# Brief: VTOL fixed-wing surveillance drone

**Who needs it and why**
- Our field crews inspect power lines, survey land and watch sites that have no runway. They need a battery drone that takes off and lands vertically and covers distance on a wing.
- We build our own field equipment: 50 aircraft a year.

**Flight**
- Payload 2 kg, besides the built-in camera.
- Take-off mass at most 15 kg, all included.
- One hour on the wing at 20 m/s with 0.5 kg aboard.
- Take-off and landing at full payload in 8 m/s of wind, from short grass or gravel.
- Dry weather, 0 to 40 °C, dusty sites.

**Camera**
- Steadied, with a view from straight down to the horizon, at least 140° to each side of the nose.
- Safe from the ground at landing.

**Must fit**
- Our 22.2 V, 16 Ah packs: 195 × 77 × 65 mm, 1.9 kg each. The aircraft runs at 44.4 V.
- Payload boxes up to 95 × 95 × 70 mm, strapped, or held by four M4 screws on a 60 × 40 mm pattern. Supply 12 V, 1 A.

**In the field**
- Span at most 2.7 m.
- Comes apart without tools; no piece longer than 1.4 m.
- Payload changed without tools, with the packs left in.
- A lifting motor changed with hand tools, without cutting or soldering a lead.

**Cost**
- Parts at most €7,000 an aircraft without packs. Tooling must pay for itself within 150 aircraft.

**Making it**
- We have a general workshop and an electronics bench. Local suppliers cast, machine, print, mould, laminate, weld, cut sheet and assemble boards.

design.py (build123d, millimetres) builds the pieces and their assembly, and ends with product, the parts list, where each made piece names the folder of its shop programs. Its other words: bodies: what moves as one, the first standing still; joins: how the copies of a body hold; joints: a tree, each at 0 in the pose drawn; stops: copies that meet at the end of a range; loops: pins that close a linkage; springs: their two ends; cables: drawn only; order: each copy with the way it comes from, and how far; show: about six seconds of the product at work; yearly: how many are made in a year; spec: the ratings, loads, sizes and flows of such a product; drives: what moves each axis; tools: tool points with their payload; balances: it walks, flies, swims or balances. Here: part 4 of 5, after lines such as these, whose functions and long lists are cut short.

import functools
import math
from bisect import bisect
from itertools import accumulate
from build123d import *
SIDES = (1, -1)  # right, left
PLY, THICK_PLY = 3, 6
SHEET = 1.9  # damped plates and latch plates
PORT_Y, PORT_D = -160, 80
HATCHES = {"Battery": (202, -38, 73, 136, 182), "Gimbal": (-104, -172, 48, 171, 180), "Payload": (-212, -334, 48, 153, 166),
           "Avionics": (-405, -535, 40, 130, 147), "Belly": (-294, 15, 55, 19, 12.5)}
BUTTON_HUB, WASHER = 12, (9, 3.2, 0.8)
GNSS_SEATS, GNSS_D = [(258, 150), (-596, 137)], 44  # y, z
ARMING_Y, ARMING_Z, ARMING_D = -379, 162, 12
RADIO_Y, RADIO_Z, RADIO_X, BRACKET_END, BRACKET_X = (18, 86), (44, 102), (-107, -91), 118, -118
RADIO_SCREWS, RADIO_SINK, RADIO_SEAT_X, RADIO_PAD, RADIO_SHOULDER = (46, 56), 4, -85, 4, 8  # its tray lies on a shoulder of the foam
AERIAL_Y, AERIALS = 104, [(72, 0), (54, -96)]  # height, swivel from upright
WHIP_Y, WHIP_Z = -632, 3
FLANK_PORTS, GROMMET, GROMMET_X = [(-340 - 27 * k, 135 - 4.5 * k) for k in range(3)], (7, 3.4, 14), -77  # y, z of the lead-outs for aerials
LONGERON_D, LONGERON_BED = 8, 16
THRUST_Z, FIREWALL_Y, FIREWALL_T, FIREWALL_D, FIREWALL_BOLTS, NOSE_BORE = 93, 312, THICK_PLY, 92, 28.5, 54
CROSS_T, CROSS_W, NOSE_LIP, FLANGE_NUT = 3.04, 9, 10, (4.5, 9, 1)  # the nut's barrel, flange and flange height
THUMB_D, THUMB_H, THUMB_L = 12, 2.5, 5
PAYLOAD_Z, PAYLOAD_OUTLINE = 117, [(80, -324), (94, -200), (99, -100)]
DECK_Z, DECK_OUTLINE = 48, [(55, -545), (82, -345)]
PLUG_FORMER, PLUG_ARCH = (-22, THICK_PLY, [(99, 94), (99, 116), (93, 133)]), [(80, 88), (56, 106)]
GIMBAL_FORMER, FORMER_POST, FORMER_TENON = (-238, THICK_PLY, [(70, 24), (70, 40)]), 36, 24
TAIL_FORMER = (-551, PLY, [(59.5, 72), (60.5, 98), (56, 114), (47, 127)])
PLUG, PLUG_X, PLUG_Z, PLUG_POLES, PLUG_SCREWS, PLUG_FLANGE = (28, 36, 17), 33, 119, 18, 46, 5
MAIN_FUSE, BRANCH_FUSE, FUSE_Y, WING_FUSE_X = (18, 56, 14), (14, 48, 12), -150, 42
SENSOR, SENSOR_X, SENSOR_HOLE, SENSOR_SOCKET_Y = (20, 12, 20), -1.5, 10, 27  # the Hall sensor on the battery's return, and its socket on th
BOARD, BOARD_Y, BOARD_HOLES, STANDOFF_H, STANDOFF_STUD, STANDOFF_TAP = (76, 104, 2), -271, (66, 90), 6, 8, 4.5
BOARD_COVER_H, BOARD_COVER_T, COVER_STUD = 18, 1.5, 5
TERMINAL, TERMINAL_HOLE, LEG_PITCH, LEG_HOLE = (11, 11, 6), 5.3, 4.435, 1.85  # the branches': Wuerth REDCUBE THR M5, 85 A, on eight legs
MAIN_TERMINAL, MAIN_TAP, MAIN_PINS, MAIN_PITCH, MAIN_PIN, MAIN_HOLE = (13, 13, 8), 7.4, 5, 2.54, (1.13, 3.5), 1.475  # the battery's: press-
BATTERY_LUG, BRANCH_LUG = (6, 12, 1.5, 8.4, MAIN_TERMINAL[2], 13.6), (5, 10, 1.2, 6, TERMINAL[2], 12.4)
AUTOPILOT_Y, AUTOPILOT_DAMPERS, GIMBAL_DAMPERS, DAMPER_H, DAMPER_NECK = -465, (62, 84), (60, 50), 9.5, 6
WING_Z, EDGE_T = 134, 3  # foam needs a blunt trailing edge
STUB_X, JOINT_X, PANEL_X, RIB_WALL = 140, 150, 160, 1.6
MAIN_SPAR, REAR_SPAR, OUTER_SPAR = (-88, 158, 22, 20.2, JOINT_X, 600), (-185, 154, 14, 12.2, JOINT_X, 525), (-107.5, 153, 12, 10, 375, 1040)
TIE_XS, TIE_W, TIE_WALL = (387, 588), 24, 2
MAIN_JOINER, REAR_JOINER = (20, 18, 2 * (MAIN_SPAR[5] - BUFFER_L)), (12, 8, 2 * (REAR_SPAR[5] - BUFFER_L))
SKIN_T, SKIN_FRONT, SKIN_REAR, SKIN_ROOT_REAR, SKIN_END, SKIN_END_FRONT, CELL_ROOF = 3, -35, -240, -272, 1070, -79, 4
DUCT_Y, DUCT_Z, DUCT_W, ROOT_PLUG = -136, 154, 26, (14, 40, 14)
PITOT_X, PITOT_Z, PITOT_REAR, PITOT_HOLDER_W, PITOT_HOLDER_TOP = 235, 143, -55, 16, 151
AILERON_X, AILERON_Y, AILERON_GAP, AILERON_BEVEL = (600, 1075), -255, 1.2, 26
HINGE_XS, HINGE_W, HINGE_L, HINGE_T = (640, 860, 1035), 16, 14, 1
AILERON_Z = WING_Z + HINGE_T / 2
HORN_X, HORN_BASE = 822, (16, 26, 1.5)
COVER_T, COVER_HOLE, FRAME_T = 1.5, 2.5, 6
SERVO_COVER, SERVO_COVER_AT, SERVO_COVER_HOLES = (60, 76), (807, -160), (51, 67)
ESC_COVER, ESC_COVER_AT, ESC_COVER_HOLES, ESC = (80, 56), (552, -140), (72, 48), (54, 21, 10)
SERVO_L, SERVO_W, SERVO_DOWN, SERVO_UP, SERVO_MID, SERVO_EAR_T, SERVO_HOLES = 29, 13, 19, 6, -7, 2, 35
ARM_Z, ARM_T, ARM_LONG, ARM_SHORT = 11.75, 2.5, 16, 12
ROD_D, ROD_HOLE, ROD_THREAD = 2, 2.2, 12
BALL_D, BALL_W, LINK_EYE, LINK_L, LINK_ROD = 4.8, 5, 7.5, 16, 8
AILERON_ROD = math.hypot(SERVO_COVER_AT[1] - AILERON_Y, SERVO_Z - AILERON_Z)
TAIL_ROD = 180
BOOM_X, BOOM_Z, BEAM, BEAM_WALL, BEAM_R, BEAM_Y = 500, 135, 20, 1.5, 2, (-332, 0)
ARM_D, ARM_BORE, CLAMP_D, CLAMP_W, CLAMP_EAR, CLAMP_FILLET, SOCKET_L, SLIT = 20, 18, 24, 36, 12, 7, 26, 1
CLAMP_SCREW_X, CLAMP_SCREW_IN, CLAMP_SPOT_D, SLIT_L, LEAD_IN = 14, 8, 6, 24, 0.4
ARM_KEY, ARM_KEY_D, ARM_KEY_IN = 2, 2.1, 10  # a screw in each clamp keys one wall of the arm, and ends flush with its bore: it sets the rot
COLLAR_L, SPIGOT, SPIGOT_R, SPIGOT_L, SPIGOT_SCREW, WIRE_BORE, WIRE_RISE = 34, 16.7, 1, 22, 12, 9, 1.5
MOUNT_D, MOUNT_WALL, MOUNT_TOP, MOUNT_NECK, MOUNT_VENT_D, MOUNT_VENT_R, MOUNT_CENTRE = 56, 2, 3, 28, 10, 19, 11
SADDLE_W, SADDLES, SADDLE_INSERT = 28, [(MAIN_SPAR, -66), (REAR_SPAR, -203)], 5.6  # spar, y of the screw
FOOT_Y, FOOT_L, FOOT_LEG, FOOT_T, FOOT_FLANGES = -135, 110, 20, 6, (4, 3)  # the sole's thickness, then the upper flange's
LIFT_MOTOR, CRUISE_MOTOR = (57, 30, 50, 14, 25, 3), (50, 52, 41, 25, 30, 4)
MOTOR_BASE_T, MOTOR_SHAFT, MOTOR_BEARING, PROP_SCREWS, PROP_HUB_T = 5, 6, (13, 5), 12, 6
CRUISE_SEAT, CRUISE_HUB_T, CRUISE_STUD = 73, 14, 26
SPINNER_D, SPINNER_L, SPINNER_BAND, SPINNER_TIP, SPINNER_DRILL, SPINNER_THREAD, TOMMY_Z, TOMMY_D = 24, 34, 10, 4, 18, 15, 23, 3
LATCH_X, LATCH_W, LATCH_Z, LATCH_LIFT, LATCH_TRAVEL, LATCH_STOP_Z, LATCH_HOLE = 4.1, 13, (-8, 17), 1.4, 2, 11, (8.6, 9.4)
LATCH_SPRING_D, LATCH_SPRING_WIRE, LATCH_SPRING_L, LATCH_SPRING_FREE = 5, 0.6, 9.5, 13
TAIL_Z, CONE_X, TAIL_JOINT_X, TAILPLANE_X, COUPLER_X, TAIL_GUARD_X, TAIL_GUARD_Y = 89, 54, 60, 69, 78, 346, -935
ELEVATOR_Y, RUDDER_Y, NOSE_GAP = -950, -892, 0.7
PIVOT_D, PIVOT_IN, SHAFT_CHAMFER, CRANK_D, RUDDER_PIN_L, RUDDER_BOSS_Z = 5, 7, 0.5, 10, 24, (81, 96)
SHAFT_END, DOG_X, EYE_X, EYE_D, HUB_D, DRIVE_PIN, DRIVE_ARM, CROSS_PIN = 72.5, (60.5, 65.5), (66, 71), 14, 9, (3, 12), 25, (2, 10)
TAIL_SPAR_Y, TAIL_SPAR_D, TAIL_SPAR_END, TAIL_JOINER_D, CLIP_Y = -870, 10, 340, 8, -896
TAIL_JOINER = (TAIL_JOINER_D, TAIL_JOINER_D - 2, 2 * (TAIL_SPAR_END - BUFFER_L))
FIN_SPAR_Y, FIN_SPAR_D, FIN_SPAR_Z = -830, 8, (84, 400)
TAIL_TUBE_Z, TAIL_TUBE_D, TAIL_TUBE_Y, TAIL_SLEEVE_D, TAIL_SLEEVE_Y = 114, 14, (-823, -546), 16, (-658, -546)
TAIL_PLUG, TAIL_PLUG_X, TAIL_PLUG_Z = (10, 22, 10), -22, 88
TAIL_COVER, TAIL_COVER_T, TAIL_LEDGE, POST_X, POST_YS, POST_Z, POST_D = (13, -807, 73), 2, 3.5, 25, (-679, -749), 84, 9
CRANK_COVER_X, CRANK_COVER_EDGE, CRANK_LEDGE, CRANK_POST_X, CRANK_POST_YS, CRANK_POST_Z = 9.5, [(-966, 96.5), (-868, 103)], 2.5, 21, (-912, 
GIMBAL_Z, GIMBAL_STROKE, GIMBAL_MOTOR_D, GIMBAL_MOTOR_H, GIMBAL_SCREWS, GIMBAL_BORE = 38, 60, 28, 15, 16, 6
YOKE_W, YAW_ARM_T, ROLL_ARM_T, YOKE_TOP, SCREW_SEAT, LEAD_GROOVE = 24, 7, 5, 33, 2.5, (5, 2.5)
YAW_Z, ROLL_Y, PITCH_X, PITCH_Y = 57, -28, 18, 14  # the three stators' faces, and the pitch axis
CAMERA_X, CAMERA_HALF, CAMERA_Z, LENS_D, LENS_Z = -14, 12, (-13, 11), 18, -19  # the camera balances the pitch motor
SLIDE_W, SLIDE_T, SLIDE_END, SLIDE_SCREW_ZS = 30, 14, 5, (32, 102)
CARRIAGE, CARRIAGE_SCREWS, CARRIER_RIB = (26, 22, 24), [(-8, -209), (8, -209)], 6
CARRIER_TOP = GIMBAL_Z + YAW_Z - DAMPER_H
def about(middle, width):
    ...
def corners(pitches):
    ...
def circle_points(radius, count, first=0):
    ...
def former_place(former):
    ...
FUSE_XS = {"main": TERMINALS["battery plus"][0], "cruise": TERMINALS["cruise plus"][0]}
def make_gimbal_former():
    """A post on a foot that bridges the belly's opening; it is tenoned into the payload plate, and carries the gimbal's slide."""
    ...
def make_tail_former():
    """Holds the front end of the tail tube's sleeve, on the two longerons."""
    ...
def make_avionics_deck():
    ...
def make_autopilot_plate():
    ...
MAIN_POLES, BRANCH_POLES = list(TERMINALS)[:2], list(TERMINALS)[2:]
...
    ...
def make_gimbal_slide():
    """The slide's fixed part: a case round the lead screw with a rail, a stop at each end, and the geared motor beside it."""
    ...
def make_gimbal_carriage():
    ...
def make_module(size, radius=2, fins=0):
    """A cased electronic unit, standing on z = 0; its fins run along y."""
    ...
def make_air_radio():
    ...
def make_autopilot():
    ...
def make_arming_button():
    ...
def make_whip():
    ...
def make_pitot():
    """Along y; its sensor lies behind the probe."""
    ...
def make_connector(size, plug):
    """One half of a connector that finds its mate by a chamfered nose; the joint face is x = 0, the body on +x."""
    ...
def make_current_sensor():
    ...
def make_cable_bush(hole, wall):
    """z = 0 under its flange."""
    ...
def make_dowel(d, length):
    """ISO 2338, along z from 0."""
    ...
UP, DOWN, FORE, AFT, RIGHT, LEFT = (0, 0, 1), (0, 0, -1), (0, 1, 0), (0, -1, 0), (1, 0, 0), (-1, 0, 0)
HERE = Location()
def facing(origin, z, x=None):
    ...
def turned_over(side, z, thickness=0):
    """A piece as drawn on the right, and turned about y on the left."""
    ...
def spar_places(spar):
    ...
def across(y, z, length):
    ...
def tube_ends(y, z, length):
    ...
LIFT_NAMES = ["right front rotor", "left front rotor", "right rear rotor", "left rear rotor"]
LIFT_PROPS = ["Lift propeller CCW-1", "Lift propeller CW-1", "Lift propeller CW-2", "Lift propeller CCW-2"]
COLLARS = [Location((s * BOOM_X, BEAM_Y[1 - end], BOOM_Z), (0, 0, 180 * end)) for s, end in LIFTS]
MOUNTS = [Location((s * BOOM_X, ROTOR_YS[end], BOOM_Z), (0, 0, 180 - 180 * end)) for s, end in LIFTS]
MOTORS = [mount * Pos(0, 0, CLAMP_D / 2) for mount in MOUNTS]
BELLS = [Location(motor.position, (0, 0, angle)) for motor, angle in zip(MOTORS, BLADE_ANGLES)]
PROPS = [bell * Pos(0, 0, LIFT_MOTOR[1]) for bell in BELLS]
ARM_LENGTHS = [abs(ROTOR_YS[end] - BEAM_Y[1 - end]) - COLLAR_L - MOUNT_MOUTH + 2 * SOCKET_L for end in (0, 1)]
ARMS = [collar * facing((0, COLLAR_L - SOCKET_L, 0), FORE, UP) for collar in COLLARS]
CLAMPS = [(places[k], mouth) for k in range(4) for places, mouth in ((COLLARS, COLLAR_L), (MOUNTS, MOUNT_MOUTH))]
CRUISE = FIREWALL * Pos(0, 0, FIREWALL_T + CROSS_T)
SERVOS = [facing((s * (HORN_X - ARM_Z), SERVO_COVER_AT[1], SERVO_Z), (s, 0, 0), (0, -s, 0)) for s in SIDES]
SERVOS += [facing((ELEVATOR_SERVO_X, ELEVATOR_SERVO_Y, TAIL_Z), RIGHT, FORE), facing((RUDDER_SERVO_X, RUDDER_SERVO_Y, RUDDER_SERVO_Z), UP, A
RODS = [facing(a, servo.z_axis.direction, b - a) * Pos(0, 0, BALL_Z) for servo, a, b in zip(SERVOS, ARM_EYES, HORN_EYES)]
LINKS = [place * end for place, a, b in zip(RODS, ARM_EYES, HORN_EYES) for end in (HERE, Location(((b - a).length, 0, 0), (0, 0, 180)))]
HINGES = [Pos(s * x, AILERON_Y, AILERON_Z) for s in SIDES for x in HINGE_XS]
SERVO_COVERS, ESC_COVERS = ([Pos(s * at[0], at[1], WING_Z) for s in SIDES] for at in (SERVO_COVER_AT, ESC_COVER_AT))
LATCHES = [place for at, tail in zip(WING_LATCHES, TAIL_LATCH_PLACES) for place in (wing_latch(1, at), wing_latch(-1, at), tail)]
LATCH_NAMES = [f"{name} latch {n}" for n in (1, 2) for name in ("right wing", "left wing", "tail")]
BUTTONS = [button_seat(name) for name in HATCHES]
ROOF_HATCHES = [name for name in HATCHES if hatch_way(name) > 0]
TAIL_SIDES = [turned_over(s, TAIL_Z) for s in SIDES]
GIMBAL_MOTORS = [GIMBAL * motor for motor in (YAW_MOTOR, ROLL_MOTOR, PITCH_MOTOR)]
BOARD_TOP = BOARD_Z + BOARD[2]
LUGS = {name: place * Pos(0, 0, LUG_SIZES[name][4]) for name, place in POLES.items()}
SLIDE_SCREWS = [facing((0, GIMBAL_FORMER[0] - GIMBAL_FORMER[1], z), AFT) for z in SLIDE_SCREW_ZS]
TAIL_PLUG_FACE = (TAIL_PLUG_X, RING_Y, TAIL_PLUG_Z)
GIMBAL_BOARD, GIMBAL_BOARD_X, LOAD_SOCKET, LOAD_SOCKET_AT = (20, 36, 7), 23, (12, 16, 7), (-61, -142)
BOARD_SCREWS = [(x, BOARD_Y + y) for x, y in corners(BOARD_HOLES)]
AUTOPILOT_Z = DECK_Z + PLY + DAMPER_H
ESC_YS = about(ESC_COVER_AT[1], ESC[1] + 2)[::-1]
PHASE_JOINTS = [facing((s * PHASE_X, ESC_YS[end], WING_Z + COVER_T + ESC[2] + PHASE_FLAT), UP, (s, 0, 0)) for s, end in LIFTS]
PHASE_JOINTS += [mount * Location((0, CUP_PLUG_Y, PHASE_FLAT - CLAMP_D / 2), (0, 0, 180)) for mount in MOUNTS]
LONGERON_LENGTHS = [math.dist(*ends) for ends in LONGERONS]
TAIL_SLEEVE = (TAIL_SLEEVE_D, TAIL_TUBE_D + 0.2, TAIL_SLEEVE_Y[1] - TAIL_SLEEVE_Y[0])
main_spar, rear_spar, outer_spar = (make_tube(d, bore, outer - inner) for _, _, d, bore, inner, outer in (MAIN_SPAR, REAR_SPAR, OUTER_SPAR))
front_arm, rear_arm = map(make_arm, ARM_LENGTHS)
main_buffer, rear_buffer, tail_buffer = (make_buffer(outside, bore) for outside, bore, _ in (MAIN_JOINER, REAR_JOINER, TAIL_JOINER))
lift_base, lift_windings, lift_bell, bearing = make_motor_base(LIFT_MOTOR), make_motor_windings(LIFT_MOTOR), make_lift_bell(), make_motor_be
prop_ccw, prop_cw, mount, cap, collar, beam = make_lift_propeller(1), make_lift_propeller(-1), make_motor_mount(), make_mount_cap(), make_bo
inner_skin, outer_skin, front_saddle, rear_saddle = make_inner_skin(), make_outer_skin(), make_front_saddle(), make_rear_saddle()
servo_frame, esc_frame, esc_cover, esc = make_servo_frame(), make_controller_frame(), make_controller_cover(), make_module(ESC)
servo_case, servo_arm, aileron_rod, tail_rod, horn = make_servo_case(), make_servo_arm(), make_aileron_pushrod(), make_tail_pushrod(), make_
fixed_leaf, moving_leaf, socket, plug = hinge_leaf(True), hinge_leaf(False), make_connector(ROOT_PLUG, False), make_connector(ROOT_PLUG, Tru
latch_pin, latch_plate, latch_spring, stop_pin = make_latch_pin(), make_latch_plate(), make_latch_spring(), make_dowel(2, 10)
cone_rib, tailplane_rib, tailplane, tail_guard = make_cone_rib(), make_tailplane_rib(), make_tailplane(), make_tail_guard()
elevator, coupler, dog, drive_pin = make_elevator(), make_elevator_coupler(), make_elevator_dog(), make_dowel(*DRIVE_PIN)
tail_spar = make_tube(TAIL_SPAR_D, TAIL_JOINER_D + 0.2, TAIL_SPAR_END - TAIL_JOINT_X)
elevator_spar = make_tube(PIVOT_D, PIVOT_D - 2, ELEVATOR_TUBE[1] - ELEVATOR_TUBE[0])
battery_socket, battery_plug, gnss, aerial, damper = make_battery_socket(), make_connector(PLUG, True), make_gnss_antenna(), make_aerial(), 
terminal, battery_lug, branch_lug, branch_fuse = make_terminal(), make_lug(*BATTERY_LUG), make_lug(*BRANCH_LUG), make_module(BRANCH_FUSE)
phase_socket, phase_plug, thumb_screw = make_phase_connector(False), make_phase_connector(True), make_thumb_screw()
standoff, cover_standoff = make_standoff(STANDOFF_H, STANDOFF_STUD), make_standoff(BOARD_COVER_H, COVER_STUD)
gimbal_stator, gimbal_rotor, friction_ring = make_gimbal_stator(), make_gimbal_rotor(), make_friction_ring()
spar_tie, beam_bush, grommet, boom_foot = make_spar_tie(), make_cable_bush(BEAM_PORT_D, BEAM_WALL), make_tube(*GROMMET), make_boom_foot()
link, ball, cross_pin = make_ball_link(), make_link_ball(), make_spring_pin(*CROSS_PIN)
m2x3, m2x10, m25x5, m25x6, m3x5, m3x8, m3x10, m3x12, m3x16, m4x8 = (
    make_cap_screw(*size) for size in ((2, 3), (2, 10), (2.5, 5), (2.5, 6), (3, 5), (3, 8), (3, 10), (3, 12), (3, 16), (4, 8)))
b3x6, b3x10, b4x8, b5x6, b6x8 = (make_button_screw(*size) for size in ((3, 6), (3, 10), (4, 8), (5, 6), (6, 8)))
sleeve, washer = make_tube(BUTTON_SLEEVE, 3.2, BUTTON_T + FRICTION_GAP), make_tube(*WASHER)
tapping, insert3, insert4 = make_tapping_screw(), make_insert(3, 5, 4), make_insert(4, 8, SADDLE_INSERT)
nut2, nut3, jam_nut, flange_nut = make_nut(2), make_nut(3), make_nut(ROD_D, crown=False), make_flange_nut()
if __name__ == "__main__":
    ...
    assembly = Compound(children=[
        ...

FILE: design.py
        *[LUGS[name] * Pos(0, 0, BRANCH_LUG[2]) * b5x6 for name in BRANCH_POLES],  # Terminal screw
        *[Pos(x, y, PAYLOAD_Z + PLY) * standoff for x, y in BOARD_SCREWS],  # Board standoff
        *[Pos(x, y, BOARD_TOP) * cover_standoff for x, y in BOARD_SCREWS],  # Cover standoff
        Pos(0, BOARD_Y, BOARD_TOP + BOARD_COVER_H) * make_board_cover(),  # Board cover-1
        *[Pos(x, y, BOARD_TOP + BOARD_COVER_H + BOARD_COVER_T) * m3x5 for x, y in BOARD_SCREWS],  # Board screw
        *[facing((x, y, PAYLOAD_Z), DOWN) * washer for x, y in BOARD_SCREWS],  # Board washer
        *[facing((x, y, PAYLOAD_Z - WASHER[2]), DOWN) * nut3 for x, y in BOARD_SCREWS],  # Board nut
        Pos(FUSE_XS["main"], FUSE_Y, PAYLOAD_Z + PLY) * make_module(MAIN_FUSE),  # Main fuse-1
        *[Pos(s * WING_FUSE_X, FUSE_Y, PAYLOAD_Z + PLY) * branch_fuse for s in SIDES],  # Wing fuse
        Pos(FUSE_XS["cruise"], FUSE_Y, PAYLOAD_Z + PLY) * make_module(BRANCH_FUSE),  # Cruise fuse-1
        Pos(SENSOR_X, FUSE_Y, PAYLOAD_Z + PLY) * make_current_sensor(),  # Current sensor-1
        Pos(0, 0, DECK_Z) * make_avionics_deck(),  # Avionics deck-1
        *[Pos(x, AUTOPILOT_Y + y, DECK_Z + PLY) * damper for x, y in corners(AUTOPILOT_DAMPERS)],  # Autopilot damper
        Pos(0, AUTOPILOT_Y, AUTOPILOT_Z) * make_autopilot_plate(),  # Autopilot plate-1
        Pos(0, AUTOPILOT_Y, AUTOPILOT_Z + SHEET) * make_autopilot(),  # Autopilot-1
        Pos(-36, -378, DECK_Z + PLY) * make_module((30, 44, 12)),  # Telemetry radio-1
        *[Pos(0, y, z) * gnss for y, z in GNSS_SEATS],  # Satellite antenna
        Pos(0, ARMING_Y, ARMING_Z) * make_arming_button(),  # Arming button-1
        facing((RADIO_X[1], sum(RADIO_Y) / 2, sum(RADIO_Z) / 2), LEFT, UP) * make_air_radio(),  # Air radio-1
        *[facing((RADIO_X[1], y, z), LEFT) * insert3 for y, z in RADIO_HOLES],  # Radio insert
        *[facing((RADIO_X[0] + RADIO_SINK, y, z), LEFT) * m3x16 for y, z in RADIO_HOLES],  # Radio screw
        HERE * make_aerial_bracket(),  # Aerial bracket-1
        *[Location((BRACKET_X, AERIAL_Y, z), (swivel, 0, 0)) * aerial for z, swivel in AERIALS],  # Aerial
        Pos(0, WHIP_Y, WHIP_Z) * make_whip(),  # Whip aerial-1
        *[facing((GROMMET_X, y, z), RIGHT) * grommet for y, z in FLANK_PORTS],  # Flank grommet

        former_place(GIMBAL_FORMER) * make_gimbal_former(),  # Gimbal former-1
        HERE * make_gimbal_slide(),  # Gimbal slide-1
        HERE * make_gimbal_carriage(),  # Gimbal carriage-1
        *[place * washer for place in SLIDE_SCREWS],  # Slide washer
        *[place * Pos(0, 0, WASHER[2]) * m3x12 for place in SLIDE_SCREWS],  # Slide screw
        HERE * make_gimbal_carrier(),  # Gimbal carrier-1
        *[facing((x, y, CARRIER_TOP - PLY), DOWN) * m3x8 for x, y in CARRIAGE_SCREWS],  # Carrier screw
        *[Pos(x, PORT_Y + y, CARRIER_TOP) * damper for x, y in corners(GIMBAL_DAMPERS)],  # Gimbal damper
        GIMBAL * Pos(0, 0, YAW_Z) * make_gimbal_plate(),  # Gimbal plate-1
        GIMBAL * Pos(0, 0, YAW_Z + SHEET) * make_cable_bush(GIMBAL_BORE + 2, SHEET),  # Cable bush-1
        GIMBAL * Pos(GIMBAL_BOARD_X, 0, YAW_Z + SHEET) * make_module(GIMBAL_BOARD),  # Gimbal controller-1
        *[motor * gimbal_stator for motor in GIMBAL_MOTORS],  # Gimbal motor stator
        *[motor * gimbal_rotor for motor in GIMBAL_MOTORS],  # Gimbal motor rotor
        GIMBAL * make_yaw_arm(),  # Yaw arm-1
        GIMBAL * make_roll_arm(),  # Roll arm-1
        GIMBAL * make_camera_cradle(),  # Camera cradle-1
        GIMBAL * make_camera(),  # Camera-1
        *[GIMBAL_MOTORS[0] * facing((x, y, -SHEET), DOWN) * m25x5 for x, y in GIMBAL_HOLES],  # Gimbal plate screw
        *[motor * facing((x, y, -SCREW_SEAT), DOWN) * m25x6 for motor in GIMBAL_MOTORS[1:] for x, y in GIMBAL_HOLES],  # Stator screw
        *[motor * Pos(x, y, GIMBAL_MOTOR_H + SCREW_SEAT) * m25x6 for motor in GIMBAL_MOTORS for x, y in GIMBAL_HOLES],  # Rotor screw
        *[GIMBAL * Pos(x, PITCH_Y, CAMERA_Z[1] + SCREW_SEAT) * m25x6 for x in CAMERA_SCREWS],  # Camera screw

        across(*MAIN_SPAR[:2], 2 * JOINT_X) * make_tube(*MAIN_SPAR[2:4], 2 * JOINT_X),  # Main sleeve-1
        across(*REAR_SPAR[:2], 2 * JOINT_X) * make_tube(*REAR_SPAR[2:4], 2 * JOINT_X),  # Rear sleeve-1
        across(*MAIN_SPAR[:2], MAIN_JOINER[2]) * make_tube(*MAIN_JOINER),  # Main joiner-1
        across(*REAR_SPAR[:2], REAR_JOINER[2]) * make_tube(*REAR_JOINER),  # Rear joiner-1
        *[place * main_buffer for place in tube_ends(*MAIN_SPAR[:2], MAIN_JOINER[2])],  # Main buffer
        *[place * rear_buffer for place in tube_ends(*REAR_SPAR[:2], REAR_JOINER[2])],  # Rear buffer
        HERE * make_fuselage_rib_right(),  # Fuselage rib right-1
        HERE * make_fuselage_rib_left(),  # Fuselage rib left-1
        *[facing((s * JOINT_X, DUCT_Y, DUCT_Z), UP, (-s, 0, 0)) * socket for s in SIDES],  # Wing socket
        *[facing((s * JOINT_X, DUCT_Y, DUCT_Z), UP, (s, 0, 0)) * plug for s in SIDES],  # Wing plug
        *[place * Location(Plane.YZ) * latch_pin for place in LATCHES],  # Latch pin
        *[place * Location(Plane.YZ.offset(LATCH_X)) * latch_plate for place in LATCHES],  # Latch plate
        *[place * Pos(LATCH_MID, 0, LATCH_Z[0] - LATCH_SPRING_L) * latch_spring for place in LATCHES],  # Latch spring
        *[place * facing((0, 0, LATCH_STOP_Z), RIGHT) * stop_pin for place in LATCHES],  # Stop pin

        HERE * make_wing_right(),  # Wing right-1
        HERE * make_wing_left(),  # Wing left-1
        HERE * make_wing_rib_right(),  # Wing rib right-1
        HERE * make_wing_rib_left(),  # Wing rib left-1
        HERE * make_tip_guard_right(),  # Tip guard right-1
        HERE * make_tip_guard_left(),  # Tip guard left-1
        *[turned_over(s, WING_Z, SKIN_T) * inner_skin for s in SIDES],  # Inner skin
        *[turned_over(s, WING_Z, SKIN_T) * outer_skin for s in SIDES],  # Outer skin
        *[place * main_spar for place in spar_places(MAIN_SPAR)],  # Main spar
        *[place * rear_spar for place in spar_places(REAR_SPAR)],  # Rear spar
        *[place * outer_spar for place in spar_places(OUTER_SPAR)],  # Outer spar
        *[Pos(s * x, 0, 0) * spar_tie for s in SIDES for x in TIE_XS],  # Spar tie
        *[Pos(s * BOOM_X, 0, 0) * front_saddle for s in SIDES],  # Front saddle
        *[Pos(s * BOOM_X, 0, 0) * rear_saddle for s in SIDES],  # Rear saddle
        *[facing((s * BOOM_X, y, BEAM_TOP), DOWN) * insert4 for s in SIDES for _, y in SADDLES],  # Saddle insert
        HERE * make_pitot_holder(),  # Pitot holder-1
        Pos(PITOT_X, 0, PITOT_Z) * make_pitot(),  # Pitot probe-1
        *[place * Pos(0, 0, COVER_T) * esc_frame for place in ESC_COVERS],  # Controller frame
        *[place * esc_cover for place in ESC_COVERS],  # Controller cover
        *[place * Pos(0, y - ESC_COVER_AT[1], COVER_T) * esc for y in ESC_YS for place in ESC_COVERS],  # Lift controller
        *[place * Pos(0, 0, COVER_T) * servo_frame for place in SERVO_COVERS],  # Servo frame
        SERVO_COVERS[0] * make_servo_cover_right(),  # Servo cover right-1
        SERVO_COVERS[1] * make_servo_cover_left(),  # Servo cover left-1
        *[places[k] * facing((x, y, 0), DOWN) * tapping for k in (0, 1) for places, holes in ((ESC_COVERS, ESC_COVER_HOLES), (SERVO_COVERS, SERVO_COVER_HOLES)) for x, y in corners(holes)],  # Cover screw
        *[place * servo_case for place in SERVOS],  # Servo case
        *[place * servo_arm for place in SERVOS],  # Servo arm
        *[place * Pos(x, 0, SERVO_EAR_T) * tapping for place in SERVOS for x in about(SERVO_MID, SERVO_HOLES)],  # Servo screw
        HERE * make_aileron_right(),  # Aileron right-1
        HERE * make_aileron_left(),  # Aileron left-1
        *[place * fixed_leaf for place in HINGES],  # Hinge wing leaf
        *[place * moving_leaf for place in HINGES],  # Hinge aileron leaf
        *[Pos(s * HORN_X, AILERON_Y, AILERON_Z) * horn for s in SIDES],  # Aileron horn
        *[place * aileron_rod for place in RODS[:2]],  # Aileron pushrod
        *[place * link for place in LINKS],  # Ball link
        *[place * ball for place in LINKS],  # Link ball
        *[place * facing((LINK_L, 0, 0), RIGHT, FORE) * jam_nut for place in LINKS],  # Rod nut
        *[place * Pos(0, 0, BALL_W / 2) * m2x10 for place in LINKS],  # Link screw
        *[place * facing((0, 0, -BALL_W / 2 - ARM_T), DOWN) * nut2 for place in LINKS],  # Link nut

        *[Pos(s * BOOM_X, BEAM_Y[0], BOOM_Z) * beam for s in SIDES],  # Boom beam
        *[Pos(s * BOOM_X, DUCT_Y, BEAM_TOP) * beam_bush for s in SIDES],  # Beam bush
        *[Pos(s * BOOM_X, FOOT_Y, 0) * boom_foot for s in SIDES],  # Boom foot
        *[facing((s * BOOM_X, y, BEAM_TOP - BEAM_WALL), DOWN) * b4x8 for s in SIDES for _, y in SADDLES],  # Boom screw
        *[place * collar for place in COLLARS],  # Boom collar
        *[place * facing((0, -SPIGOT_SCREW, -BEAM / 2), DOWN) * b3x6 for place in COLLARS],  # Spigot screw
        *[place * front_arm for place in ARMS[:2]],  # Front arm
        *[place * rear_arm for place in ARMS[2:]],  # Rear arm
        *[place * mount for place in MOUNTS],  # Motor mount
        *[place * Pos(0, 0, -CLAMP_D / 2) * cap for place in MOUNTS],  # Mount cap
        *[place * facing((s * CLAMP_SCREW_X, mouth - CLAMP_SCREW_IN, -CLAMP_SEAT), DOWN) * m3x10 for place, mouth in CLAMPS for s in SIDES],  # Clamp screw
        *[place * facing((0, mouth - ARM_KEY_IN, -CLAMP_D / 2), DOWN) * m2x3 for place, mouth in CLAMPS],  # Key screw
        *[place * phase_socket for place in PHASE_JOINTS],  # Phase socket
        *[place * Rot(0, 0, 180) * phase_plug for place in PHASE_JOINTS],  # Phase plug
        *[place * lift_base for place in MOTORS],  # Lift motor base
        *[place * lift_windings for place in MOTORS],  # Lift motor windings
        *[place * Pos(0, 0, z) * bearing for place in MOTORS for z in bearing_heights(LIFT_MOTOR)],  # Lift motor bearing
        *[place * lift_bell for place in BELLS],  # Lift motor bell
        *[place * facing((x, y, -MOUNT_TOP), DOWN) * m3x8 for place in MOTORS for x, y in circle_points(LIFT_MOTOR[4] / 2, 4)],  # Lift motor screw
        *[PROPS[k] * prop_ccw for k in (0, 3)],  # Lift propeller CCW
        *[PROPS[k] * prop_cw for k in (1, 2)],  # Lift propeller CW
        *[place * Pos(x, 0, PROP_HUB_T) * b3x10 for place in PROPS for x in about(0, PROP_SCREWS)],  # Propeller screw

        HERE * make_front_ring(),  # Front ring-1
        HERE * make_rear_ring(),  # Rear ring-1
        former_place(TAIL_FORMER) * make_tail_former(),  # Tail former-1
        facing((0, TAIL_SLEEVE_Y[0], TAIL_TUBE_Z), FORE) * make_tube(*TAIL_SLEEVE),  # Tail sleeve-1
        facing(TAIL_PLUG_FACE, RIGHT, FORE) * make_connector(TAIL_PLUG, False),  # Tail socket-1
        facing(TAIL_PLUG_FACE, RIGHT, AFT) * make_connector(TAIL_PLUG, True),  # Tail plug-1
        HERE * make_tail_cone_left(),  # Tail cone left-1
        HERE * make_tail_cone_right(),  # Tail cone right-1
        HERE * make_tail_frame(),  # Tail frame-1
        HERE * make_tail_cover(),  # Tail cover-1
        *[facing((POST_X + 2, y, POST_Z), RIGHT) * tapping for y in POST_YS],  # Tail cover screw
        HERE * make_crank_cover(),  # Crank cover-1
        *[Pos(CRANK_POST_X, y, CRANK_POST_Z + 2) * tapping for y in CRANK_POST_YS],  # Crank cover screw
        facing((0, TAIL_TUBE_Y[0], TAIL_TUBE_Z), FORE) * make_tube(TAIL_TUBE_D, TAIL_TUBE_D - 2, TAIL_TUBE_Y[1] - TAIL_TUBE_Y[0]),  # Tail tube-1
        across(TAIL_SPAR_Y, TAIL_Z, TAIL_JOINER[2]) * make_tube(*TAIL_JOINER),  # Tail joiner-1
        *[place * tail_buffer for place in tube_ends(TAIL_SPAR_Y, TAIL_Z, TAIL_JOINER[2])],  # Tail buffer
        *[place * cone_rib for place in TAIL_SIDES],  # Cone rib
        *[place * tailplane_rib for place in TAIL_SIDES],  # Tailplane rib
        *[place * tailplane for place in TAIL_SIDES],  # Tailplane
        *[place * facing((TAIL_JOINT_X, TAIL_SPAR_Y, 0), RIGHT) * tail_spar for place in TAIL_SIDES],  # Tailplane spar
        *[place * tail_guard for place in TAIL_SIDES],  # Tail guard
        *[place * elevator for place in TAIL_SIDES],  # Elevator
        *[place * facing((ELEVATOR_TUBE[0], ELEVATOR_Y, 0), RIGHT) * elevator_spar for place in TAIL_SIDES],  # Elevator spar
        *[place * coupler for place in TAIL_SIDES],  # Elevator coupler
        Pos(0, ELEVATOR_Y, TAIL_Z) * make_elevator_crank(),  # Elevator crank-1
        Pos(0, ELEVATOR_Y, TAIL_Z) * make_elevator_shaft(),  # Elevator shaft-1
        *[place * dog for place in TAIL_SIDES],  # Elevator dog
        *[place * facing((DOG_X[0], DRIVE_Y, 0), RIGHT) * drive_pin for place in TAIL_SIDES],  # Drive pin
        *[Pos(x, ELEVATOR_Y, TAIL_Z) * cross_pin for x in CROSS_PIN_XS],  # Cross pin
        *[place * tail_rod for place in RODS[2:]],  # Tail pushrod
        HERE * make_fin(),  # Fin-1
        Pos(0, FIN_SPAR_Y, FIN_SPAR_Z[0]) * make_tube(FIN_SPAR_D, FIN_SPAR_D - 2, FIN_SPAR_Z[1] - FIN_SPAR_Z[0]),  # Fin spar-1
        HERE * make_rudder_bearing(),  # Rudder bearing-1
        HERE * make_rudder(),  # Rudder-1
        Pos(0, RUDDER_Y, RUDDER_TUBE[0]) * make_tube(PIVOT_D, PIVOT_D - 2, RUDDER_TUBE[1] - RUDDER_TUBE[0]),  # Rudder spar-1
        HERE * make_rudder_tab(),  # Rudder tab-1
        HERE * make_rudder_crank(),  # Rudder crank-1
        Pos(0, RUDDER_Y, RUDDER_BOSS_Z[0] + 2) * make_dowel(PIVOT_D, RUDDER_PIN_L),  # Rudder pin-1
    ])


# ---------------------------------------------------------------- the product

WHITE, BLACK, ANODISED, BLADE_GREY = "#efe8dc plastic", "black plastic", "black anodised", "#d2d2d2 plastic"
HANDS = ("right", "left")


def made(material, finish, *names, **more):
    return {name: {"folder": name.lower().replace(" ", "_"), "material": material, "finish": finish, **more} for name in names}


def bought(name, material, finish, grams, **more):
    return {"bought": name, "material": material, "finish": finish, "grams": grams, **more}


def carbon(outside, bore, length, more=""):
    grams = round(math.pi / 4 * (outside ** 2 - bore ** 2) * length * 1.55e-3, 1)
    return bought(f"carbon fibre tube {outside:g} x {bore:g} x {length:.0f}{more}", "carbon fibre", "#1c1c1e plastic", grams)


def thread(d, pitch, a, b, male=False):
    return {"male": male, "d": d, "pitch": pitch, "from": list(a), "to": list(b)}

def tapped(d, pitch, points, z0, z1):
    return [thread(d, pitch, (x, y, z0), (x, y, z1)) for x, y in points]


def clamp_threads(mouth):
    return (tapped(3, 0.5, [(s * CLAMP_SCREW_X, mouth - CLAMP_SCREW_IN) for s in SIDES], SLIT / 2, CLAMP_EAR / 2)
            + tapped(ARM_KEY, 0.4, [(0, mouth - ARM_KEY_IN)], -CLAMP_D / 2, -ARM_D / 2))


def rod_threads(length):
    return [thread(ROD_D, 0.4, (x, 0, 0), (x + way * ROD_THREAD, 0, 0), True) for x, way in ((LINK_ROD, 1), (length - LINK_ROD, -1))]


def standoff_threads(height, stud):
    return [thread(3, 0.5, (0, 0, height), (0, 0, height - STANDOFF_TAP)), thread(3, 0.5, (0, 0, 0), (0, 0, -stud), True)]


def copies(name, *numbers):
    return [f"{name}-{n}" for n in numbers]


def share(name, k, each):
    """The copies of a piece that belong to unit k (from 1), where each unit has so many."""
    return copies(name, *range((k - 1) * each + 1, k * each + 1))


def stud(n):
    """A link's ball, with the screw and nut that clamp it to its lever."""
    return [f"Link {part}-{n}" for part in ("ball", "screw", "nut")]


def each_hatch(name):
    return share(name, 1, len(HATCHES))


def put(names, way=None, travel=None, **more):
    return {"put": [names] if isinstance(names, str) else names, **({"from": list(way), "travel": travel} if way else {}), **more}


def group(name, *steps):
    return {"group": name, "steps": list(steps)}


def glued(base, *names):
    return [[name, base, "glue"] for name in names]


def hinge(name, on, moves, at, axis, limits=None, **more):
    return {"name": name, "type": "hinge", "on": on, "moves": moves, "at": list(at), "axis": list(axis), **({"range": limits} if limits else {}), **more}


LIFT_UNIT = "brushless outrunner motor 5014, 260 KV, 50.4 V 38 A, 55 N at 42 V with a 16 inch propeller"
CRUISE_UNIT = "brushless outrunner motor 4125, 170 KV, 50.4 V 26 A, with magnetic angle sensor and M6 propeller adapter with two drive pins"
SERVO_UNIT = "digital hobby servo 20 g, metal gears 300:1, potentiometer, 6 V 1 A, 0.45 N m"
GIMBAL_UNIT = "brushless gimbal motor 2208, hollow shaft, magnetic encoder, 12 V 0.8 A, 0.1 N m"
HINGE_UNIT = "pinned nylon flat hinge 16 x 28"
SLIDE_UNIT = "miniature lead screw slide with geared motor, potentiometer and driver, self-locking, 60 stroke, 12 V 0.4 A, 40 N"
LINK_UNIT = "ball link M2 with 4.8 ball"
PHASE_UNIT = "keyed three-pole motor connector, MT60 kind, 3.5 mm contacts, 30 A, 60 A for seconds"
BATTERY_UNIT = "keyed anti-spark panel socket and plug, 10 mm contacts, 200 A"

pieces = {
    **made("foam", WHITE, "Fuselage left", "Fuselage right", *(f"{name} hatch" for name in HATCHES), "Wing right", "Wing left", "Inner skin",
           "Outer skin", "Aileron right", "Aileron left", "Tail cone left", "Tail cone right", "Tailplane", "Elevator", "Fin", "Rudder"),
    **made("foam", "black rubber", "Belly pad"),  # EVA; cut here from the shop's one grade of foam
    **made("PA12", BLACK, "Aerial bracket", "Boom foot", "Spar tie", "Fuselage rib right", "Fuselage rib left", "Wing rib right", "Wing rib left",
           "Tip guard right", "Tip guard left", "Front saddle", "Rear saddle", "Controller frame", "Servo frame", "Servo cover right", "Servo cover left",
           "Aileron horn", "Mount cap", "Front ring", "Rear ring", "Tail frame", "Cone rib", "Tailplane rib", "Tail guard", "Elevator coupler",
           "Elevator dog", "Elevator crank", "Rudder tab", "Gimbal carrier", "Yaw arm", "Roll arm", "Camera cradle", "Payload frame", "Terminal guard"),
    **made("PA12", WHITE, "Button base", "Turn button", "Hatch knob", "Tail cover", "Crank cover", "Pitot holder", "Rudder bearing", "Rudder crank"),
    **made("plywood", "plywood", "Firewall", "Nose shelf", "Battery tray", "Payload tray", "Payload plate", "Avionics deck", "Plug former", "Gimbal former", "Tail former"),
    **made("PC", "clear", "Board cover"),
    **made("aluminium 6061-T6", ANODISED, "Cross mount", "Autopilot plate", "Gimbal plate", "Boom beam"),
    **made("aluminium 6063-T6", ANODISED, "Controller cover"),
    **made("aluminium 6061-T6", ANODISED, "Boom collar", threads=clamp_threads(COLLAR_L) + tapped(3, 0.5, [(0, -SPIGOT_SCREW)], -SPIGOT / 2, WIRE_RISE - WIRE_BORE / 2)),
    **made("aluminium 6061-T6", ANODISED, "Motor mount", threads=clamp_threads(MOUNT_MOUTH)),
    **made("aluminium 6061-T6", "aluminium", "Spinner nut", threads=tapped(6, 1, [(0, 0)], 0, SPINNER_THREAD)),
    **made("aluminium 7075-T6", "aluminium", "Latch pin"),
    **made("stainless steel 304", "stainless steel", "Latch plate", "Latch spring", "Elevator shaft"),
    **made("stainless steel 304", "stainless steel", "Aileron pushrod", threads=rod_threads(AILERON_ROD)),
    **made("stainless steel 304", "stainless steel", "Tail pushrod", threads=rod_threads(TAIL_ROD)),
    **made("FR4", "green", "Power board"),
    **{name: carbon(d, bore, outer - inner) for name, (_, _, d, bore, inner, outer) in (("Main spar", MAIN_SPAR), ("Rear spar", REAR_SPAR), ("Outer spar", OUTER_SPAR))},
    "Main sleeve": carbon(*MAIN_SPAR[2:4], 2 * JOINT_X), "Rear sleeve": carbon(*REAR_SPAR[2:4], 2 * JOINT_X),
    "Main joiner": carbon(*MAIN_JOINER), "Rear joiner": carbon(*REAR_JOINER),
    "Front longeron": carbon(LONGERON_D, LONGERON_D - 2, LONGERON_LENGTHS[0]), "Rear longeron": carbon(LONGERON_D, LONGERON_D - 2, LONGERON_LENGTHS[1]),
    **{name: carbon(ARM_D, ARM_BORE, length, f", one wall drilled {ARM_KEY_D} at both ends") for name, length in zip(("Front arm", "Rear arm"), ARM_LENGTHS)},
    "Tail tube": carbon(TAIL_TUBE_D, TAIL_TUBE_D - 2, TAIL_TUBE_Y[1] - TAIL_TUBE_Y[0]), "Tail sleeve": carbon(*TAIL_SLEEVE),
    "Tail joiner": carbon(*TAIL_JOINER),
    **{f"{name} buffer": bought(f"sponge rubber end plug for a tube {outside} x {bore}", "EPDM sponge rubber", "black rubber", grams)
       for name, (outside, bore, _), grams in (("Main", MAIN_JOINER, 0.8), ("Rear", REAR_JOINER, 0.3), ("Tail", TAIL_JOINER, 0.1))},
    "Tailplane spar": carbon(TAIL_SPAR_D, TAIL_JOINER_D + 0.2, TAIL_SPAR_END - TAIL_JOINT_X),
    "Elevator spar": carbon(PIVOT_D, PIVOT_D - 2, ELEVATOR_TUBE[1] - ELEVATOR_TUBE[0]),
    "Fin spar": carbon(FIN_SPAR_D, FIN_SPAR_D - 2, FIN_SPAR_Z[1] - FIN_SPAR_Z[0]),
    "Rudder spar": carbon(PIVOT_D, PIVOT_D - 2, RUDDER_TUBE[1] - RUDDER_TUBE[0]),
    "Lift motor base": bought(LIFT_UNIT, "aluminium 7075", ANODISED, 24, threads=tapped(3, 0.5, circle_points(LIFT_MOTOR[4] / 2, 4), 0, MOTOR_BASE_T)),
    "Lift motor windings": bought(LIFT_UNIT, "copper on silicon steel", "copper", 92),
    "Lift motor bearing": bought(LIFT_UNIT, "bearing steel", "steel", 2.7),
    "Lift motor bell": bought(LIFT_UNIT, "aluminium and steel", ANODISED, 78,
                              threads=tapped(3, 0.5, [(x, 0) for x in about(0, PROP_SCREWS)], LIFT_MOTOR[1], LIFT_MOTOR[1] - 5)),
    "Cruise motor base": bought(CRUISE_UNIT, "aluminium 7075", ANODISED, 34, threads=tapped(4, 0.7, circle_points(CRUISE_MOTOR[4] / 2, 4), 0, MOTOR_BASE_T)),
    "Cruise motor windings": bought(CRUISE_UNIT, "copper on silicon steel", "copper", 160),
    "Cruise motor bearing": bought(CRUISE_UNIT, "bearing steel", "steel", 2.7),
    "Cruise motor bell": bought(CRUISE_UNIT, "aluminium and steel", "aluminium", 135,
                                threads=[thread(6, 1, (0, 0, CRUISE_SEAT + 8), (0, 0, CRUISE_SEAT + CRUISE_STUD), True)]),
    "Lift propeller CCW": bought("carbon propeller 16 x 5.8, anticlockwise", "carbon fibre", BLADE_GREY, 27),
    "Lift propeller CW": bought("carbon propeller 16 x 5.8, clockwise", "carbon fibre", BLADE_GREY, 27),
    "Cruise propeller": bought("electric propeller 17 x 10, hub drilled for two pins 3 at 16", "PA6-GF30", BLADE_GREY, 52),
    "Lift controller": bought("brushless speed controller 50.4 V 50 A, sensorless, with braking", "aluminium and FR4", BLACK, 34),
    "Cruise controller": bought("brushless speed controller 50.4 V 60 A, with braking, angle input and propeller parking", "aluminium and FR4", "red anodised", 68),
    "Servo case": bought(SERVO_UNIT, "aluminium and PA6-GF30", BLACK, 18), "Servo arm": bought(SERVO_UNIT, "steel and PA6-GF30", BLACK, 2),
    "Hinge wing leaf": bought(HINGE_UNIT, "PA6", WHITE, 0.4), "Hinge aileron leaf": bought(HINGE_UNIT, "PA6", WHITE, 0.3),
    "Gimbal motor stator": bought(GIMBAL_UNIT, "aluminium and copper", "grey anodised", 22, threads=tapped(2.5, 0.45, GIMBAL_HOLES, 0, 4)),
    "Gimbal motor rotor": bought(GIMBAL_UNIT, "aluminium and steel", ANODISED, 17, threads=tapped(2.5, 0.45, GIMBAL_HOLES, GIMBAL_MOTOR_H, GIMBAL_MOTOR_H - 4)),
    "Gimbal slide": bought(SLIDE_UNIT, "aluminium and steel", "grey anodised", 62,
                           threads=[thread(3, 0.5, (0, GIMBAL_FORMER[0], z), (0, GIMBAL_FORMER[0] + 7, z)) for z in SLIDE_SCREW_ZS]),
    "Gimbal carriage": bought(SLIDE_UNIT, "acetal and brass", BLACK, 16, threads=tapped(3, 0.5, CARRIAGE_SCREWS, CARRIER_TOP, CARRIER_TOP + 7)),
    "Camera": bought("camera 4K, 6x digital zoom, with inertial sensor, 12 V 3 W", "aluminium and glass", "dark grey paint", 36,
                     threads=tapped(2.5, 0.45, [(x, PITCH_Y) for x in CAMERA_SCREWS], CAMERA_Z[1], CAMERA_Z[1] - 5)),
    "Gimbal controller": bought("three-axis gimbal controller 12 V 3 A", "ABS and FR4", "blue plastic", 10),
    "Gimbal damper": bought("silicone damper ball 13 mm", "silicone", "#3a6fc4 rubber", 1.2),
    "Autopilot damper": bought("silicone damper ball 13 mm", "silicone", "#3a6fc4 rubber", 1.2),
    "Autopilot": bought("autopilot, 32 bit, three inertial units, barometer and compass, 5 V 2.5 W", "aluminium and FR4", "#e8741a plastic", 73),
    "Satellite antenna": bought("RTK satellite receiver with antenna, 5 V 0.6 W", "ASA and ceramic", WHITE, 32),
    "Air radio": bought("air radio 2.4 GHz, control, data and video, 12 V 4 W", "aluminium and FR4", ANODISED, 95),
    "Aerial": bought("elbow aerial 2.4 GHz, SMA, with bulkhead socket", "TPU", BLACK, 11),
    "Telemetry radio": bought("telemetry radio 840 MHz with two aerial leads, 5 V 2 W", "ABS and FR4", "grey plastic", 24),
    "Whip aerial": bought("short whip aerial 840 MHz, of wire rope that springs back", "stainless steel rope in PVC", "#b07848 plastic", 1.5),
    "Pitot probe": bought("pitot probe with digital airspeed sensor, 5 V", "aluminium", "aluminium", 7),
    "Arming button": bought("lit arming push button 12 mm, 5 V", "PC", "red plastic", 4),
    "Battery": bought("lithium polymer pack 6S 22.2 V 16 Ah, with protection board and thermistor", "lithium polymer", "#27425f plastic", 1900),
    "Battery strap": bought("hook-and-loop strap 20 x 500", "fabric", "red fabric", 9),
    "Payload strap": bought("hook-and-loop strap 20 x 450", "fabric", "red fabric", 7),
    "Battery socket": bought(BATTERY_UNIT, "PA6 and brass", "yellow plastic", 26,
                             threads=[thread(3, 0.5, (PLUG_FORMER[1], y, 0), (PLUG_FORMER[1] + PLUG_FLANGE, y, 0)) for y in about(0, PLUG_SCREWS)]),
    "Battery plug": bought(BATTERY_UNIT, "PA6 and brass", "yellow plastic", 22),
    "Wing socket": bought("wing socket, 2 x 100 A and 9 signal pins", "PA6 and brass", "yellow plastic", 11),
    "Wing plug": bought("wing plug, 2 x 100 A and 9 signal pins", "PA6 and brass", "yellow plastic", 12),
    "Tail socket": bought("tail socket, blind-mating, 6 pins, 3 A", "PA6 and brass", "green plastic", 2),
    "Tail plug": bought("tail plug, blind-mating, 6 pins, 3 A", "PA6 and brass", "green plastic", 2),
    "Payload socket": bought("keyed socket for the payload, 12 V 1 A", "PA6 and brass", "yellow plastic", 2),
    "Battery terminal": bought("press-fit board terminal 13 x 13, 25 pins, M6 thread, 250 A", "tinned brass", "tin", 11,
                               threads=tapped(6, 1, [(0, 0)], MAIN_TERMINAL[2], MAIN_TERMINAL[2] - MAIN_TAP)),
    "Power terminal": bought("board terminal with M5 thread, 85 A", "tinned brass", "tin", 5, threads=tapped(5, 0.8, [(0, 0)], TERMINAL[2], 0)),
    "Battery lug": bought("crimped ring lug M6 for 6 AWG", "tinned copper", "tin", 5), "Branch lug": bought("crimped ring lug M5 for 12 to 10 AWG", "tinned copper", "tin", 2),
    **{f"{name} lug sleeve": bought(f"polyolefin shrink tubing {size}, lined with adhesive", "polyolefin", BLACK, grams) for name, size, grams in (("Battery", "12 / 4", 0.3), ("Branch", "9 / 3", 0.2))},
    "Phase socket": bought(PHASE_UNIT, "PA6 and brass", "yellow plastic", 3), "Phase plug": bought(PHASE_UNIT, "PA6 and brass", "yellow plastic", 3),
    "Tray screw": bought(f"knurled thumb screw DIN 653 M3 x {THUMB_L}", "stainless steel", "stainless steel", 2.4, threads=[thread(3, 0.5, (0, 0, 0), (0, 0, -THUMB_L), True)]),
    "Cable bush": bought("nylon cable bush for an 8 mm hole", "PA6", "white plastic", 0.1),
    "Beam bush": bought("nylon cable bush for a 14 mm hole", "PA6", BLACK, 0.15),
    "Flank grommet": bought("rubber cable sleeve 7 x 3.4 x 14", "EPDM", "black rubber", 0.5),
    "Main fuse": bought("bolt-down fuse 200 A 58 V, slow, in an in-line holder", "PA66 and copper", BLACK, 22),
    "Wing fuse": bought("bolt-down fuse 80 A 58 V, in an in-line holder", "PA66 and copper", BLACK, 14),
    "Cruise fuse": bought("bolt-down fuse 40 A 58 V, in an in-line holder", "PA66 and copper", BLACK, 14),
    "Current sensor": bought("Hall current sensor 200 A with a 10 mm window, 5 V, 15 mV an amp", "PBT and iron", "blue plastic", 9),
    "Ball link": bought(LINK_UNIT, "PA6-GF30", BLACK, 0.3, threads=[thread(ROD_D, 0.4, (LINK_L, 0, 0), (LINK_ROD - 2, 0, 0))]),
    "Link ball": bought(LINK_UNIT, "brass", "brass", 0.4),
    "Cross pin": bought("slotted spring pin ISO 8752 2 x 10, heavy duty, 2.82 kN", "spring steel", "oiled spring steel", 0.15, flexible=True),
    "Firewall nut": bought("knurled flange nut M3 for wood", "brass", "brass", 0.9, threads=tapped(3, 0.5, [(0, 0)], FIREWALL_T - 0.5, -FLANGE_NUT[2])),
    "Saddle insert": bought("heat-set insert M4 x 8, knurl 6.3, for a 5.6 hole", "brass", "brass", 0.9, threads=tapped(4, 0.7, [(0, 0)], 0, -8)),
    "Button sleeve": bought("aluminium spacer sleeve 6 x 3.2 x 4.6", "aluminium", "aluminium", 0.2),
    **{f"{name} washer": bought("large washer ISO 7093 M3", "stainless steel", "stainless steel", 0.35) for name in ("Button", "Socket", "Slide", "Board")},
    "Board standoff": bought("hexagon standoff M3 x 6, with an 8 stud", "brass", "brass", 1.4, threads=standoff_threads(STANDOFF_H, STANDOFF_STUD)),
    "Cover standoff": bought("hexagon standoff M3 x 18, with a 5 stud", "aluminium", "aluminium", 1.3, threads=standoff_threads(BOARD_COVER_H, COVER_STUD)),
    "Button screw": {"bought": "ISO7380 M3x10", "finish": "stainless steel"},
    **{name: {"bought": size, "finish": "blackened steel"} for size, names in {
        "ISO4762 M2x10": ["Link screw"], "ISO4762 M2.5x5": ["Gimbal plate screw"], "ISO4762 M2.5x6": ["Stator screw", "Rotor screw", "Camera screw"],
        "ISO4762 M3x5": ["Board screw"], "ISO4762 M3x8": ["Lift motor screw", "Carrier screw"], "ISO4762 M3x10": ["Clamp screw", "Firewall screw"],
        "ISO4762 M3x12": ["Socket screw", "Slide screw"], "ISO4762 M3x16": ["Radio screw"], "ISO4762 M4x8": ["Cruise motor screw"],
        "ISO4762 M2x3": ["Key screw"], "ISO7380 M3x6": ["Spigot screw"], "ISO7380 M3x10": ["Propeller screw"], "ISO7380 M4x8": ["Boom screw"], "ISO7380 M5x6": ["Terminal screw"],
        "ISO7380 M6x8": ["Battery lug screw"], "TAPPING 2.2x6.5": ["Cover screw", "Tail cover screw", "Crank cover screw", "Servo screw"]}.items() for name in names},
    "Link nut": {"bought": "ISO10511 M2"}, "Rod nut": {"bought": "ISO4032 M2"}, "Board nut": {"bought": "ISO10511 M3"}, "Friction ring": {"bought": "ORING 6x2"},
    **{f"{name} insert": {"bought": "INSERT M3x5"} for name in ("Button", "Frame", "Radio")},
    "Stop pin": {"bought": "ISO2338 2x10"}, "Drive pin": {"bought": "ISO2338 3x12"}, "Rudder pin": {"bought": "ISO2338 5x24"},
}

# Bodies, joints and drives
SURFACES = ["right aileron", "left aileron", "elevator", "rudder"]
THROWS = [20, 20, 20, 25]
PUSHRODS = copies("Aileron pushrod", 1, 2) + copies("Tail pushrod", 1, 2)
HATCH_BUTTONS = [f"{name.lower()} hatch button" for name in HATCHES]
bodies = {
    "airframe": ["Fuselage left-1"],
    **{name: [f"Lift motor bell-{k}", prop, *share("Propeller screw", k, 2)] for k, (name, prop) in enumerate(zip(LIFT_NAMES, LIFT_PROPS), 1)},
    "cruise rotor": ["Cruise motor bell-1", "Cruise propeller-1", "Spinner nut-1"],
    **{f"{hand} aileron": [f"Aileron {hand}-1", f"Aileron horn-{k}", *share("Hinge aileron leaf", k, 3), *stud(2 * k)] for k, hand in enumerate(HANDS, 1)},
    "elevator": ["Elevator crank-1", "Elevator shaft-1", *share("Cross pin", 1, 3), *stud(6),
                 *(c for name in ("Elevator", "Elevator spar", "Elevator coupler", "Elevator dog", "Drive pin") for c in copies(name, 1, 2))],
    "rudder": ["Rudder crank-1", "Rudder-1", "Rudder spar-1", "Rudder tab-1", "Rudder pin-1", *stud(8)],
    **{f"{name} servo arm": [f"Servo arm-{k}", *stud(2 * k - 1)] for k, name in enumerate(SURFACES, 1)},
    **{f"{name} pushrod": [wire, *share("Ball link", k, 2), *share("Rod nut", k, 2)] for k, (name, wire) in enumerate(zip(SURFACES, PUSHRODS), 1)},
    "gimbal base": ["Gimbal carriage-1", "Gimbal carrier-1", "Gimbal plate-1", "Gimbal controller-1", "Cable bush-1", "Gimbal motor stator-1",
                    *share("Carrier screw", 1, 2), *share("Gimbal damper", 1, 4), *share("Gimbal plate screw", 1, 3)],
    "gimbal yoke": ["Yaw arm-1", "Gimbal motor rotor-1", "Gimbal motor stator-2", *share("Rotor screw", 1, 3), *share("Stator screw", 1, 3)],
    "gimbal arm": ["Roll arm-1", "Gimbal motor rotor-2", "Gimbal motor stator-3", *share("Rotor screw", 2, 3), *share("Stator screw", 2, 3)],
    "camera": ["Camera cradle-1", "Camera-1", "Gimbal motor rotor-3", *share("Rotor screw", 3, 3), *copies("Camera screw", 1, 2)],
    **{name: [f"Latch plate-{k}"] for k, name in enumerate(LATCH_NAMES, 1)},
    **{name: [f"Turn button-{k}"] for k, name in enumerate(HATCH_BUTTONS, 1)},
}
SURFACE_HINGES = [((s * HINGE_XS[1], AILERON_Y, AILERON_Z), RIGHT) for s in SIDES] + [((0, ELEVATOR_Y, TAIL_Z), RIGHT), ((0, RUDDER_Y, RUDDER_BOSS_Z[1]), UP)]
joints = [hinge(name, "airframe", name, motor.position, UP) for name, motor in zip(LIFT_NAMES, MOTORS)]
# the cruise propeller turns in the air only: its controller parks the blades level, by the angle sensor, before the aircraft lands;
# the adapter's two pins let the propeller go on only at that angle
joints.append(hinge("cruise propeller", "airframe", "cruise rotor", CRUISE.position, FORE))
for name, throw, servo, eye, (at, axis) in zip(SURFACES, THROWS, SERVOS, LINKS[::2], SURFACE_HINGES):
    joints += [hinge(name, "airframe", f"{name} servo arm", servo.position, axis, [-throw, throw]),
               hinge(f"{name} pushrod", f"{name} servo arm", f"{name} pushrod", eye.position, axis, [-throw, throw]),
               hinge(f"{name} hinge", "airframe", name, at, axis, [-throw, throw])]
# in the air the slide lowers the camera 28 below the belly, where it sees all round up to the horizon; it is stowed before landing
joints += [{"name": "gimbal slide", "type": "slide", "on": "airframe", "moves": "gimbal base", "at": [0, SLIDE_FRONT + 3, CARRIER_TOP + CARRIAGE[2] / 2],
            "axis": list(DOWN), "range": [0, GIMBAL_STROKE]},
           hinge("gimbal yaw", "gimbal base", "gimbal yoke", GIMBAL_MOTORS[0].position, UP, [-160, 160]),
           hinge("gimbal roll", "gimbal yoke", "gimbal arm", GIMBAL_MOTORS[1].position, FORE, [-30, 30]),
           hinge("gimbal pitch", "gimbal arm", "camera", GIMBAL_MOTORS[2].position, RIGHT, [-45, 135])]  # drawn looking down: -135 to +45 from level
joints += [{"name": name, "type": "slide", "on": "airframe", "moves": name, "at": list((place * Pos(LATCH_MID, 0, 0)).position),
            "axis": list(-place.z_axis.direction), "range": [0, LATCH_TRAVEL]} for name, place in zip(LATCH_NAMES, LATCHES)]
joints += [hinge(name, "airframe", name, place.position, UP, holds_by=[f"Friction ring-{k}", f"Turn button-{k}"]) for k, (name, place) in enumerate(zip(HATCH_BUTTONS, BUTTONS), 1)]

drives = [{"joint": name, "by": [f"Lift motor base-{k}", f"Lift motor bell-{k}"], "rated": 0.9, "peak": 1.38, "speed": 54000} for k, name in enumerate(LIFT_NAMES, 1)]
drives.append({"joint": "cruise propeller", "by": ["Cruise motor base-1", "Cruise motor bell-1"], "rated": 0.9, "peak": 1.4, "speed": 39000})
drives += [{"joint": name, "by": [f"Servo case-{k}", f"Servo arm-{k}"], "rated": 0.15, "peak": 0.45, "speed": 400} for k, name in enumerate(SURFACES, 1)]
drives += [{"joint": f"gimbal {axis}", "by": [f"Gimbal motor stator-{k}", f"Gimbal motor rotor-{k}"], "rated": 0.04, "peak": 0.1, "speed": 120}
           for k, axis in enumerate(("yaw", "roll", "pitch"), 1)]
drives.append({"joint": "gimbal slide", "by": ["Gimbal slide-1", "Gimbal carriage-1"], "rated": 15, "peak": 40, "speed": 40})

MAIN_TERMINALS, BRANCH_TERMINALS = share("Battery terminal", 1, len(MAIN_POLES)), share("Power terminal", 1, len(BRANCH_POLES))
LUG_COPIES, SLEEVE_COPIES = (share(f"Battery {part}", 1, len(MAIN_POLES)) + share(f"Branch {part}", 1, len(BRANCH_POLES)) for part in ("lug", "lug sleeve"))

# Joins
joins = glued("Fuselage left-1", "Fuselage right-1", "Aerial bracket-1", "Whip aerial-1", "Arming button-1", *copies("Satellite antenna", 1, 2), *each_hatch("Button base"),
              *copies("Flank grommet", 1, 2, 3))
joins += glued("Aerial bracket-1", *copies("Aerial", 1, 2)) + glued("Nose shelf-1", "Cruise controller-1")
joins += glued("Payload plate-1", "Gimbal former-1", "Main fuse-1", "Cruise fuse-1", "Current sensor-1", *copies("Wing fuse", 1, 2)) + glued("Payload frame-1", "Payload socket-1")
joins += glued("Gimbal plate-1", "Cable bush-1", "Gimbal controller-1") + glued("Avionics deck-1", "Telemetry radio-1") + glued("Autopilot plate-1", "Autopilot-1")
joins += glued("Front ring-1", "Tail socket-1", "Tail sleeve-1", *copies("Rear longeron", 1, 2)) + glued("Tail former-1", "Tail sleeve-1", *copies("Rear longeron", 1, 2))
joins += glued("Plug former-1", *copies("Front longeron", 1, 2)) + [[copy, "Power board-1", "solder"] for copy in BRANCH_TERMINALS]
joins += [[copy, "Power board-1", "press"] for copy in MAIN_TERMINALS] + [[sleeve, lug, "glue"] for lug, sleeve in zip(LUG_COPIES, SLEEVE_COPIES)]
joins += [[f"Hatch knob-{k}", f"{name} hatch-1", "glue"] for k, name in enumerate(ROOF_HATCHES, 1)]
joins += [[copy, f"{name} joiner-1", "glue"] for name in ("Main", "Rear", "Tail") for copy in copies(f"{name} buffer", 1, 2)]
joins += [[f"Cross pin-{k}", hub, "press"] for k, hub in enumerate(("Elevator crank-1", "Elevator dog-1", "Elevator dog-2"), 1)]
joins += glued("Elevator shaft-1", "Elevator crank-1", *copies("Elevator dog", 1, 2))
joins += glued("Tail tube-1", "Tail frame-1", "Rear ring-1") + glued("Rear ring-1", *copies("Latch pin", 3, 6), "Tail plug-1") + glued("Tail cone left-1", "Tail cone right-1")
joins += glued("Fin-1", "Rudder bearing-1", "Tail cone left-1", "Tail cone right-1") + glued("Fin spar-1", "Tail frame-1")
joins += glued("Rudder-1", "Rudder tab-1", "Rudder crank-1") + glued("Rudder crank-1", "Rudder spar-1", "Rudder pin-1")
joins += glued("Pitot holder-1", "Wing right-1", "Pitot probe-1") + [["Fin-1", "Fin spar-1", "overmould"], ["Rudder-1", "Rudder spar-1", "overmould"]]
for k, hand in enumerate(HANDS, 1):
    joins += glued(f"Fuselage {hand}-1", "Firewall-1", "Nose shelf-1", "Battery tray-1", "Payload frame-1", "Payload plate-1", "Avionics deck-1", "Plug former-1",
                   "Gimbal former-1", "Tail former-1", "Main sleeve-1", "Rear sleeve-1", "Front ring-1", f"Fuselage rib {hand}-1",
                   *(f"{name}-{k}" for name in ("Belly pad", "Front longeron", "Rear longeron")))
    joins += glued(f"Fuselage rib {hand}-1", f"Wing socket-{k}", "Main sleeve-1", "Rear sleeve-1")
    joins += glued(f"Wing rib {hand}-1", f"Latch pin-{k + 3}", *(f"{name}-{k}" for name in ("Wing plug", "Latch pin", "Main spar", "Rear spar")))
    joins += glued(f"Wing {hand}-1", f"Wing rib {hand}-1", f"Tip guard {hand}-1", *share("Hinge wing leaf", k, 3), *(f"{name}-{k}" for name in (
        "Inner skin", "Outer skin", "Main spar", "Rear spar", "Outer spar", "Controller frame", "Servo frame")))
    joins += glued(f"Main spar-{k}", f"Front saddle-{k}", *share("Spar tie", k, 2)) + glued(f"Outer spar-{k}", *share("Spar tie", k, 2))
    joins += glued(f"Rear spar-{k}", f"Rear saddle-{k}")
    joins += glued(f"Controller cover-{k}", *copies("Lift controller", k, k + 2)) + glued(f"Boom beam-{k}", f"Beam bush-{k}", f"Boom foot-{k}", *copies("Boom collar", k, k + 2))
    joins += glued(f"Aileron {hand}-1", f"Aileron horn-{k}", *share("Hinge aileron leaf", k, 3))
    joins += [[f"Saddle insert-{2 * k - 1}", f"Front saddle-{k}", "press"], [f"Saddle insert-{2 * k}", f"Rear saddle-{k}", "press"]]  # knurled, and melted in
    joins += glued(f"Tail cone {hand}-1", "Rear ring-1", "Tail frame-1", f"Cone rib-{k}")
    joins += glued(f"Tailplane-{k}", f"Tailplane rib-{k}", f"Tail guard-{k}") + glued(f"Elevator coupler-{k}", f"Elevator-{k}", f"Elevator spar-{k}")
    joins += glued(f"Elevator dog-{k}", f"Drive pin-{k}") + [[f"Payload strap-{k}", "Payload tray-1", "tie"]]
    joins += [[f"Tailplane-{k}", f"Tailplane spar-{k}", "overmould"], [f"Elevator-{k}", f"Elevator spar-{k}", "overmould"], [f"Tailplane rib-{k}", f"Cone rib-{k}", "snap"]]
    joins += [[f"Battery strap-{k}", other, "tie"] for other in ("Battery-1", "Battery-2", "Battery tray-1")]  # shut by hook and loop
ARM_COPIES = copies("Front arm", 1, 2) + copies("Rear arm", 1, 2)
for k, arm in enumerate(ARM_COPIES, 1):
    joins += [[f"Boom collar-{k}", arm, "clamp"], [f"Motor mount-{k}", arm, "clamp"], [f"Mount cap-{k}", f"Motor mount-{k}", "snap"]]
    joins += [[f"Gimbal damper-{k}", plate, "snap"] for plate in ("Gimbal carrier-1", "Gimbal plate-1")]
    joins += [[f"Autopilot damper-{k}", plate, "snap"] for plate in ("Avionics deck-1", "Autopilot plate-1")]
    joins += [[f"Phase socket-{k}", f"Lift controller-{k}", "glue"], [f"Phase plug-{k + 4}", f"Mount cap-{k}", "snap"]]
    joins += [[f"Frame insert-{k}", "Payload frame-1", "press"], [f"Radio insert-{k}", "Aerial bracket-1", "press"]]  # knurled, and melted in
    joins.append([f"Firewall nut-{k}", "Firewall-1", "press"])
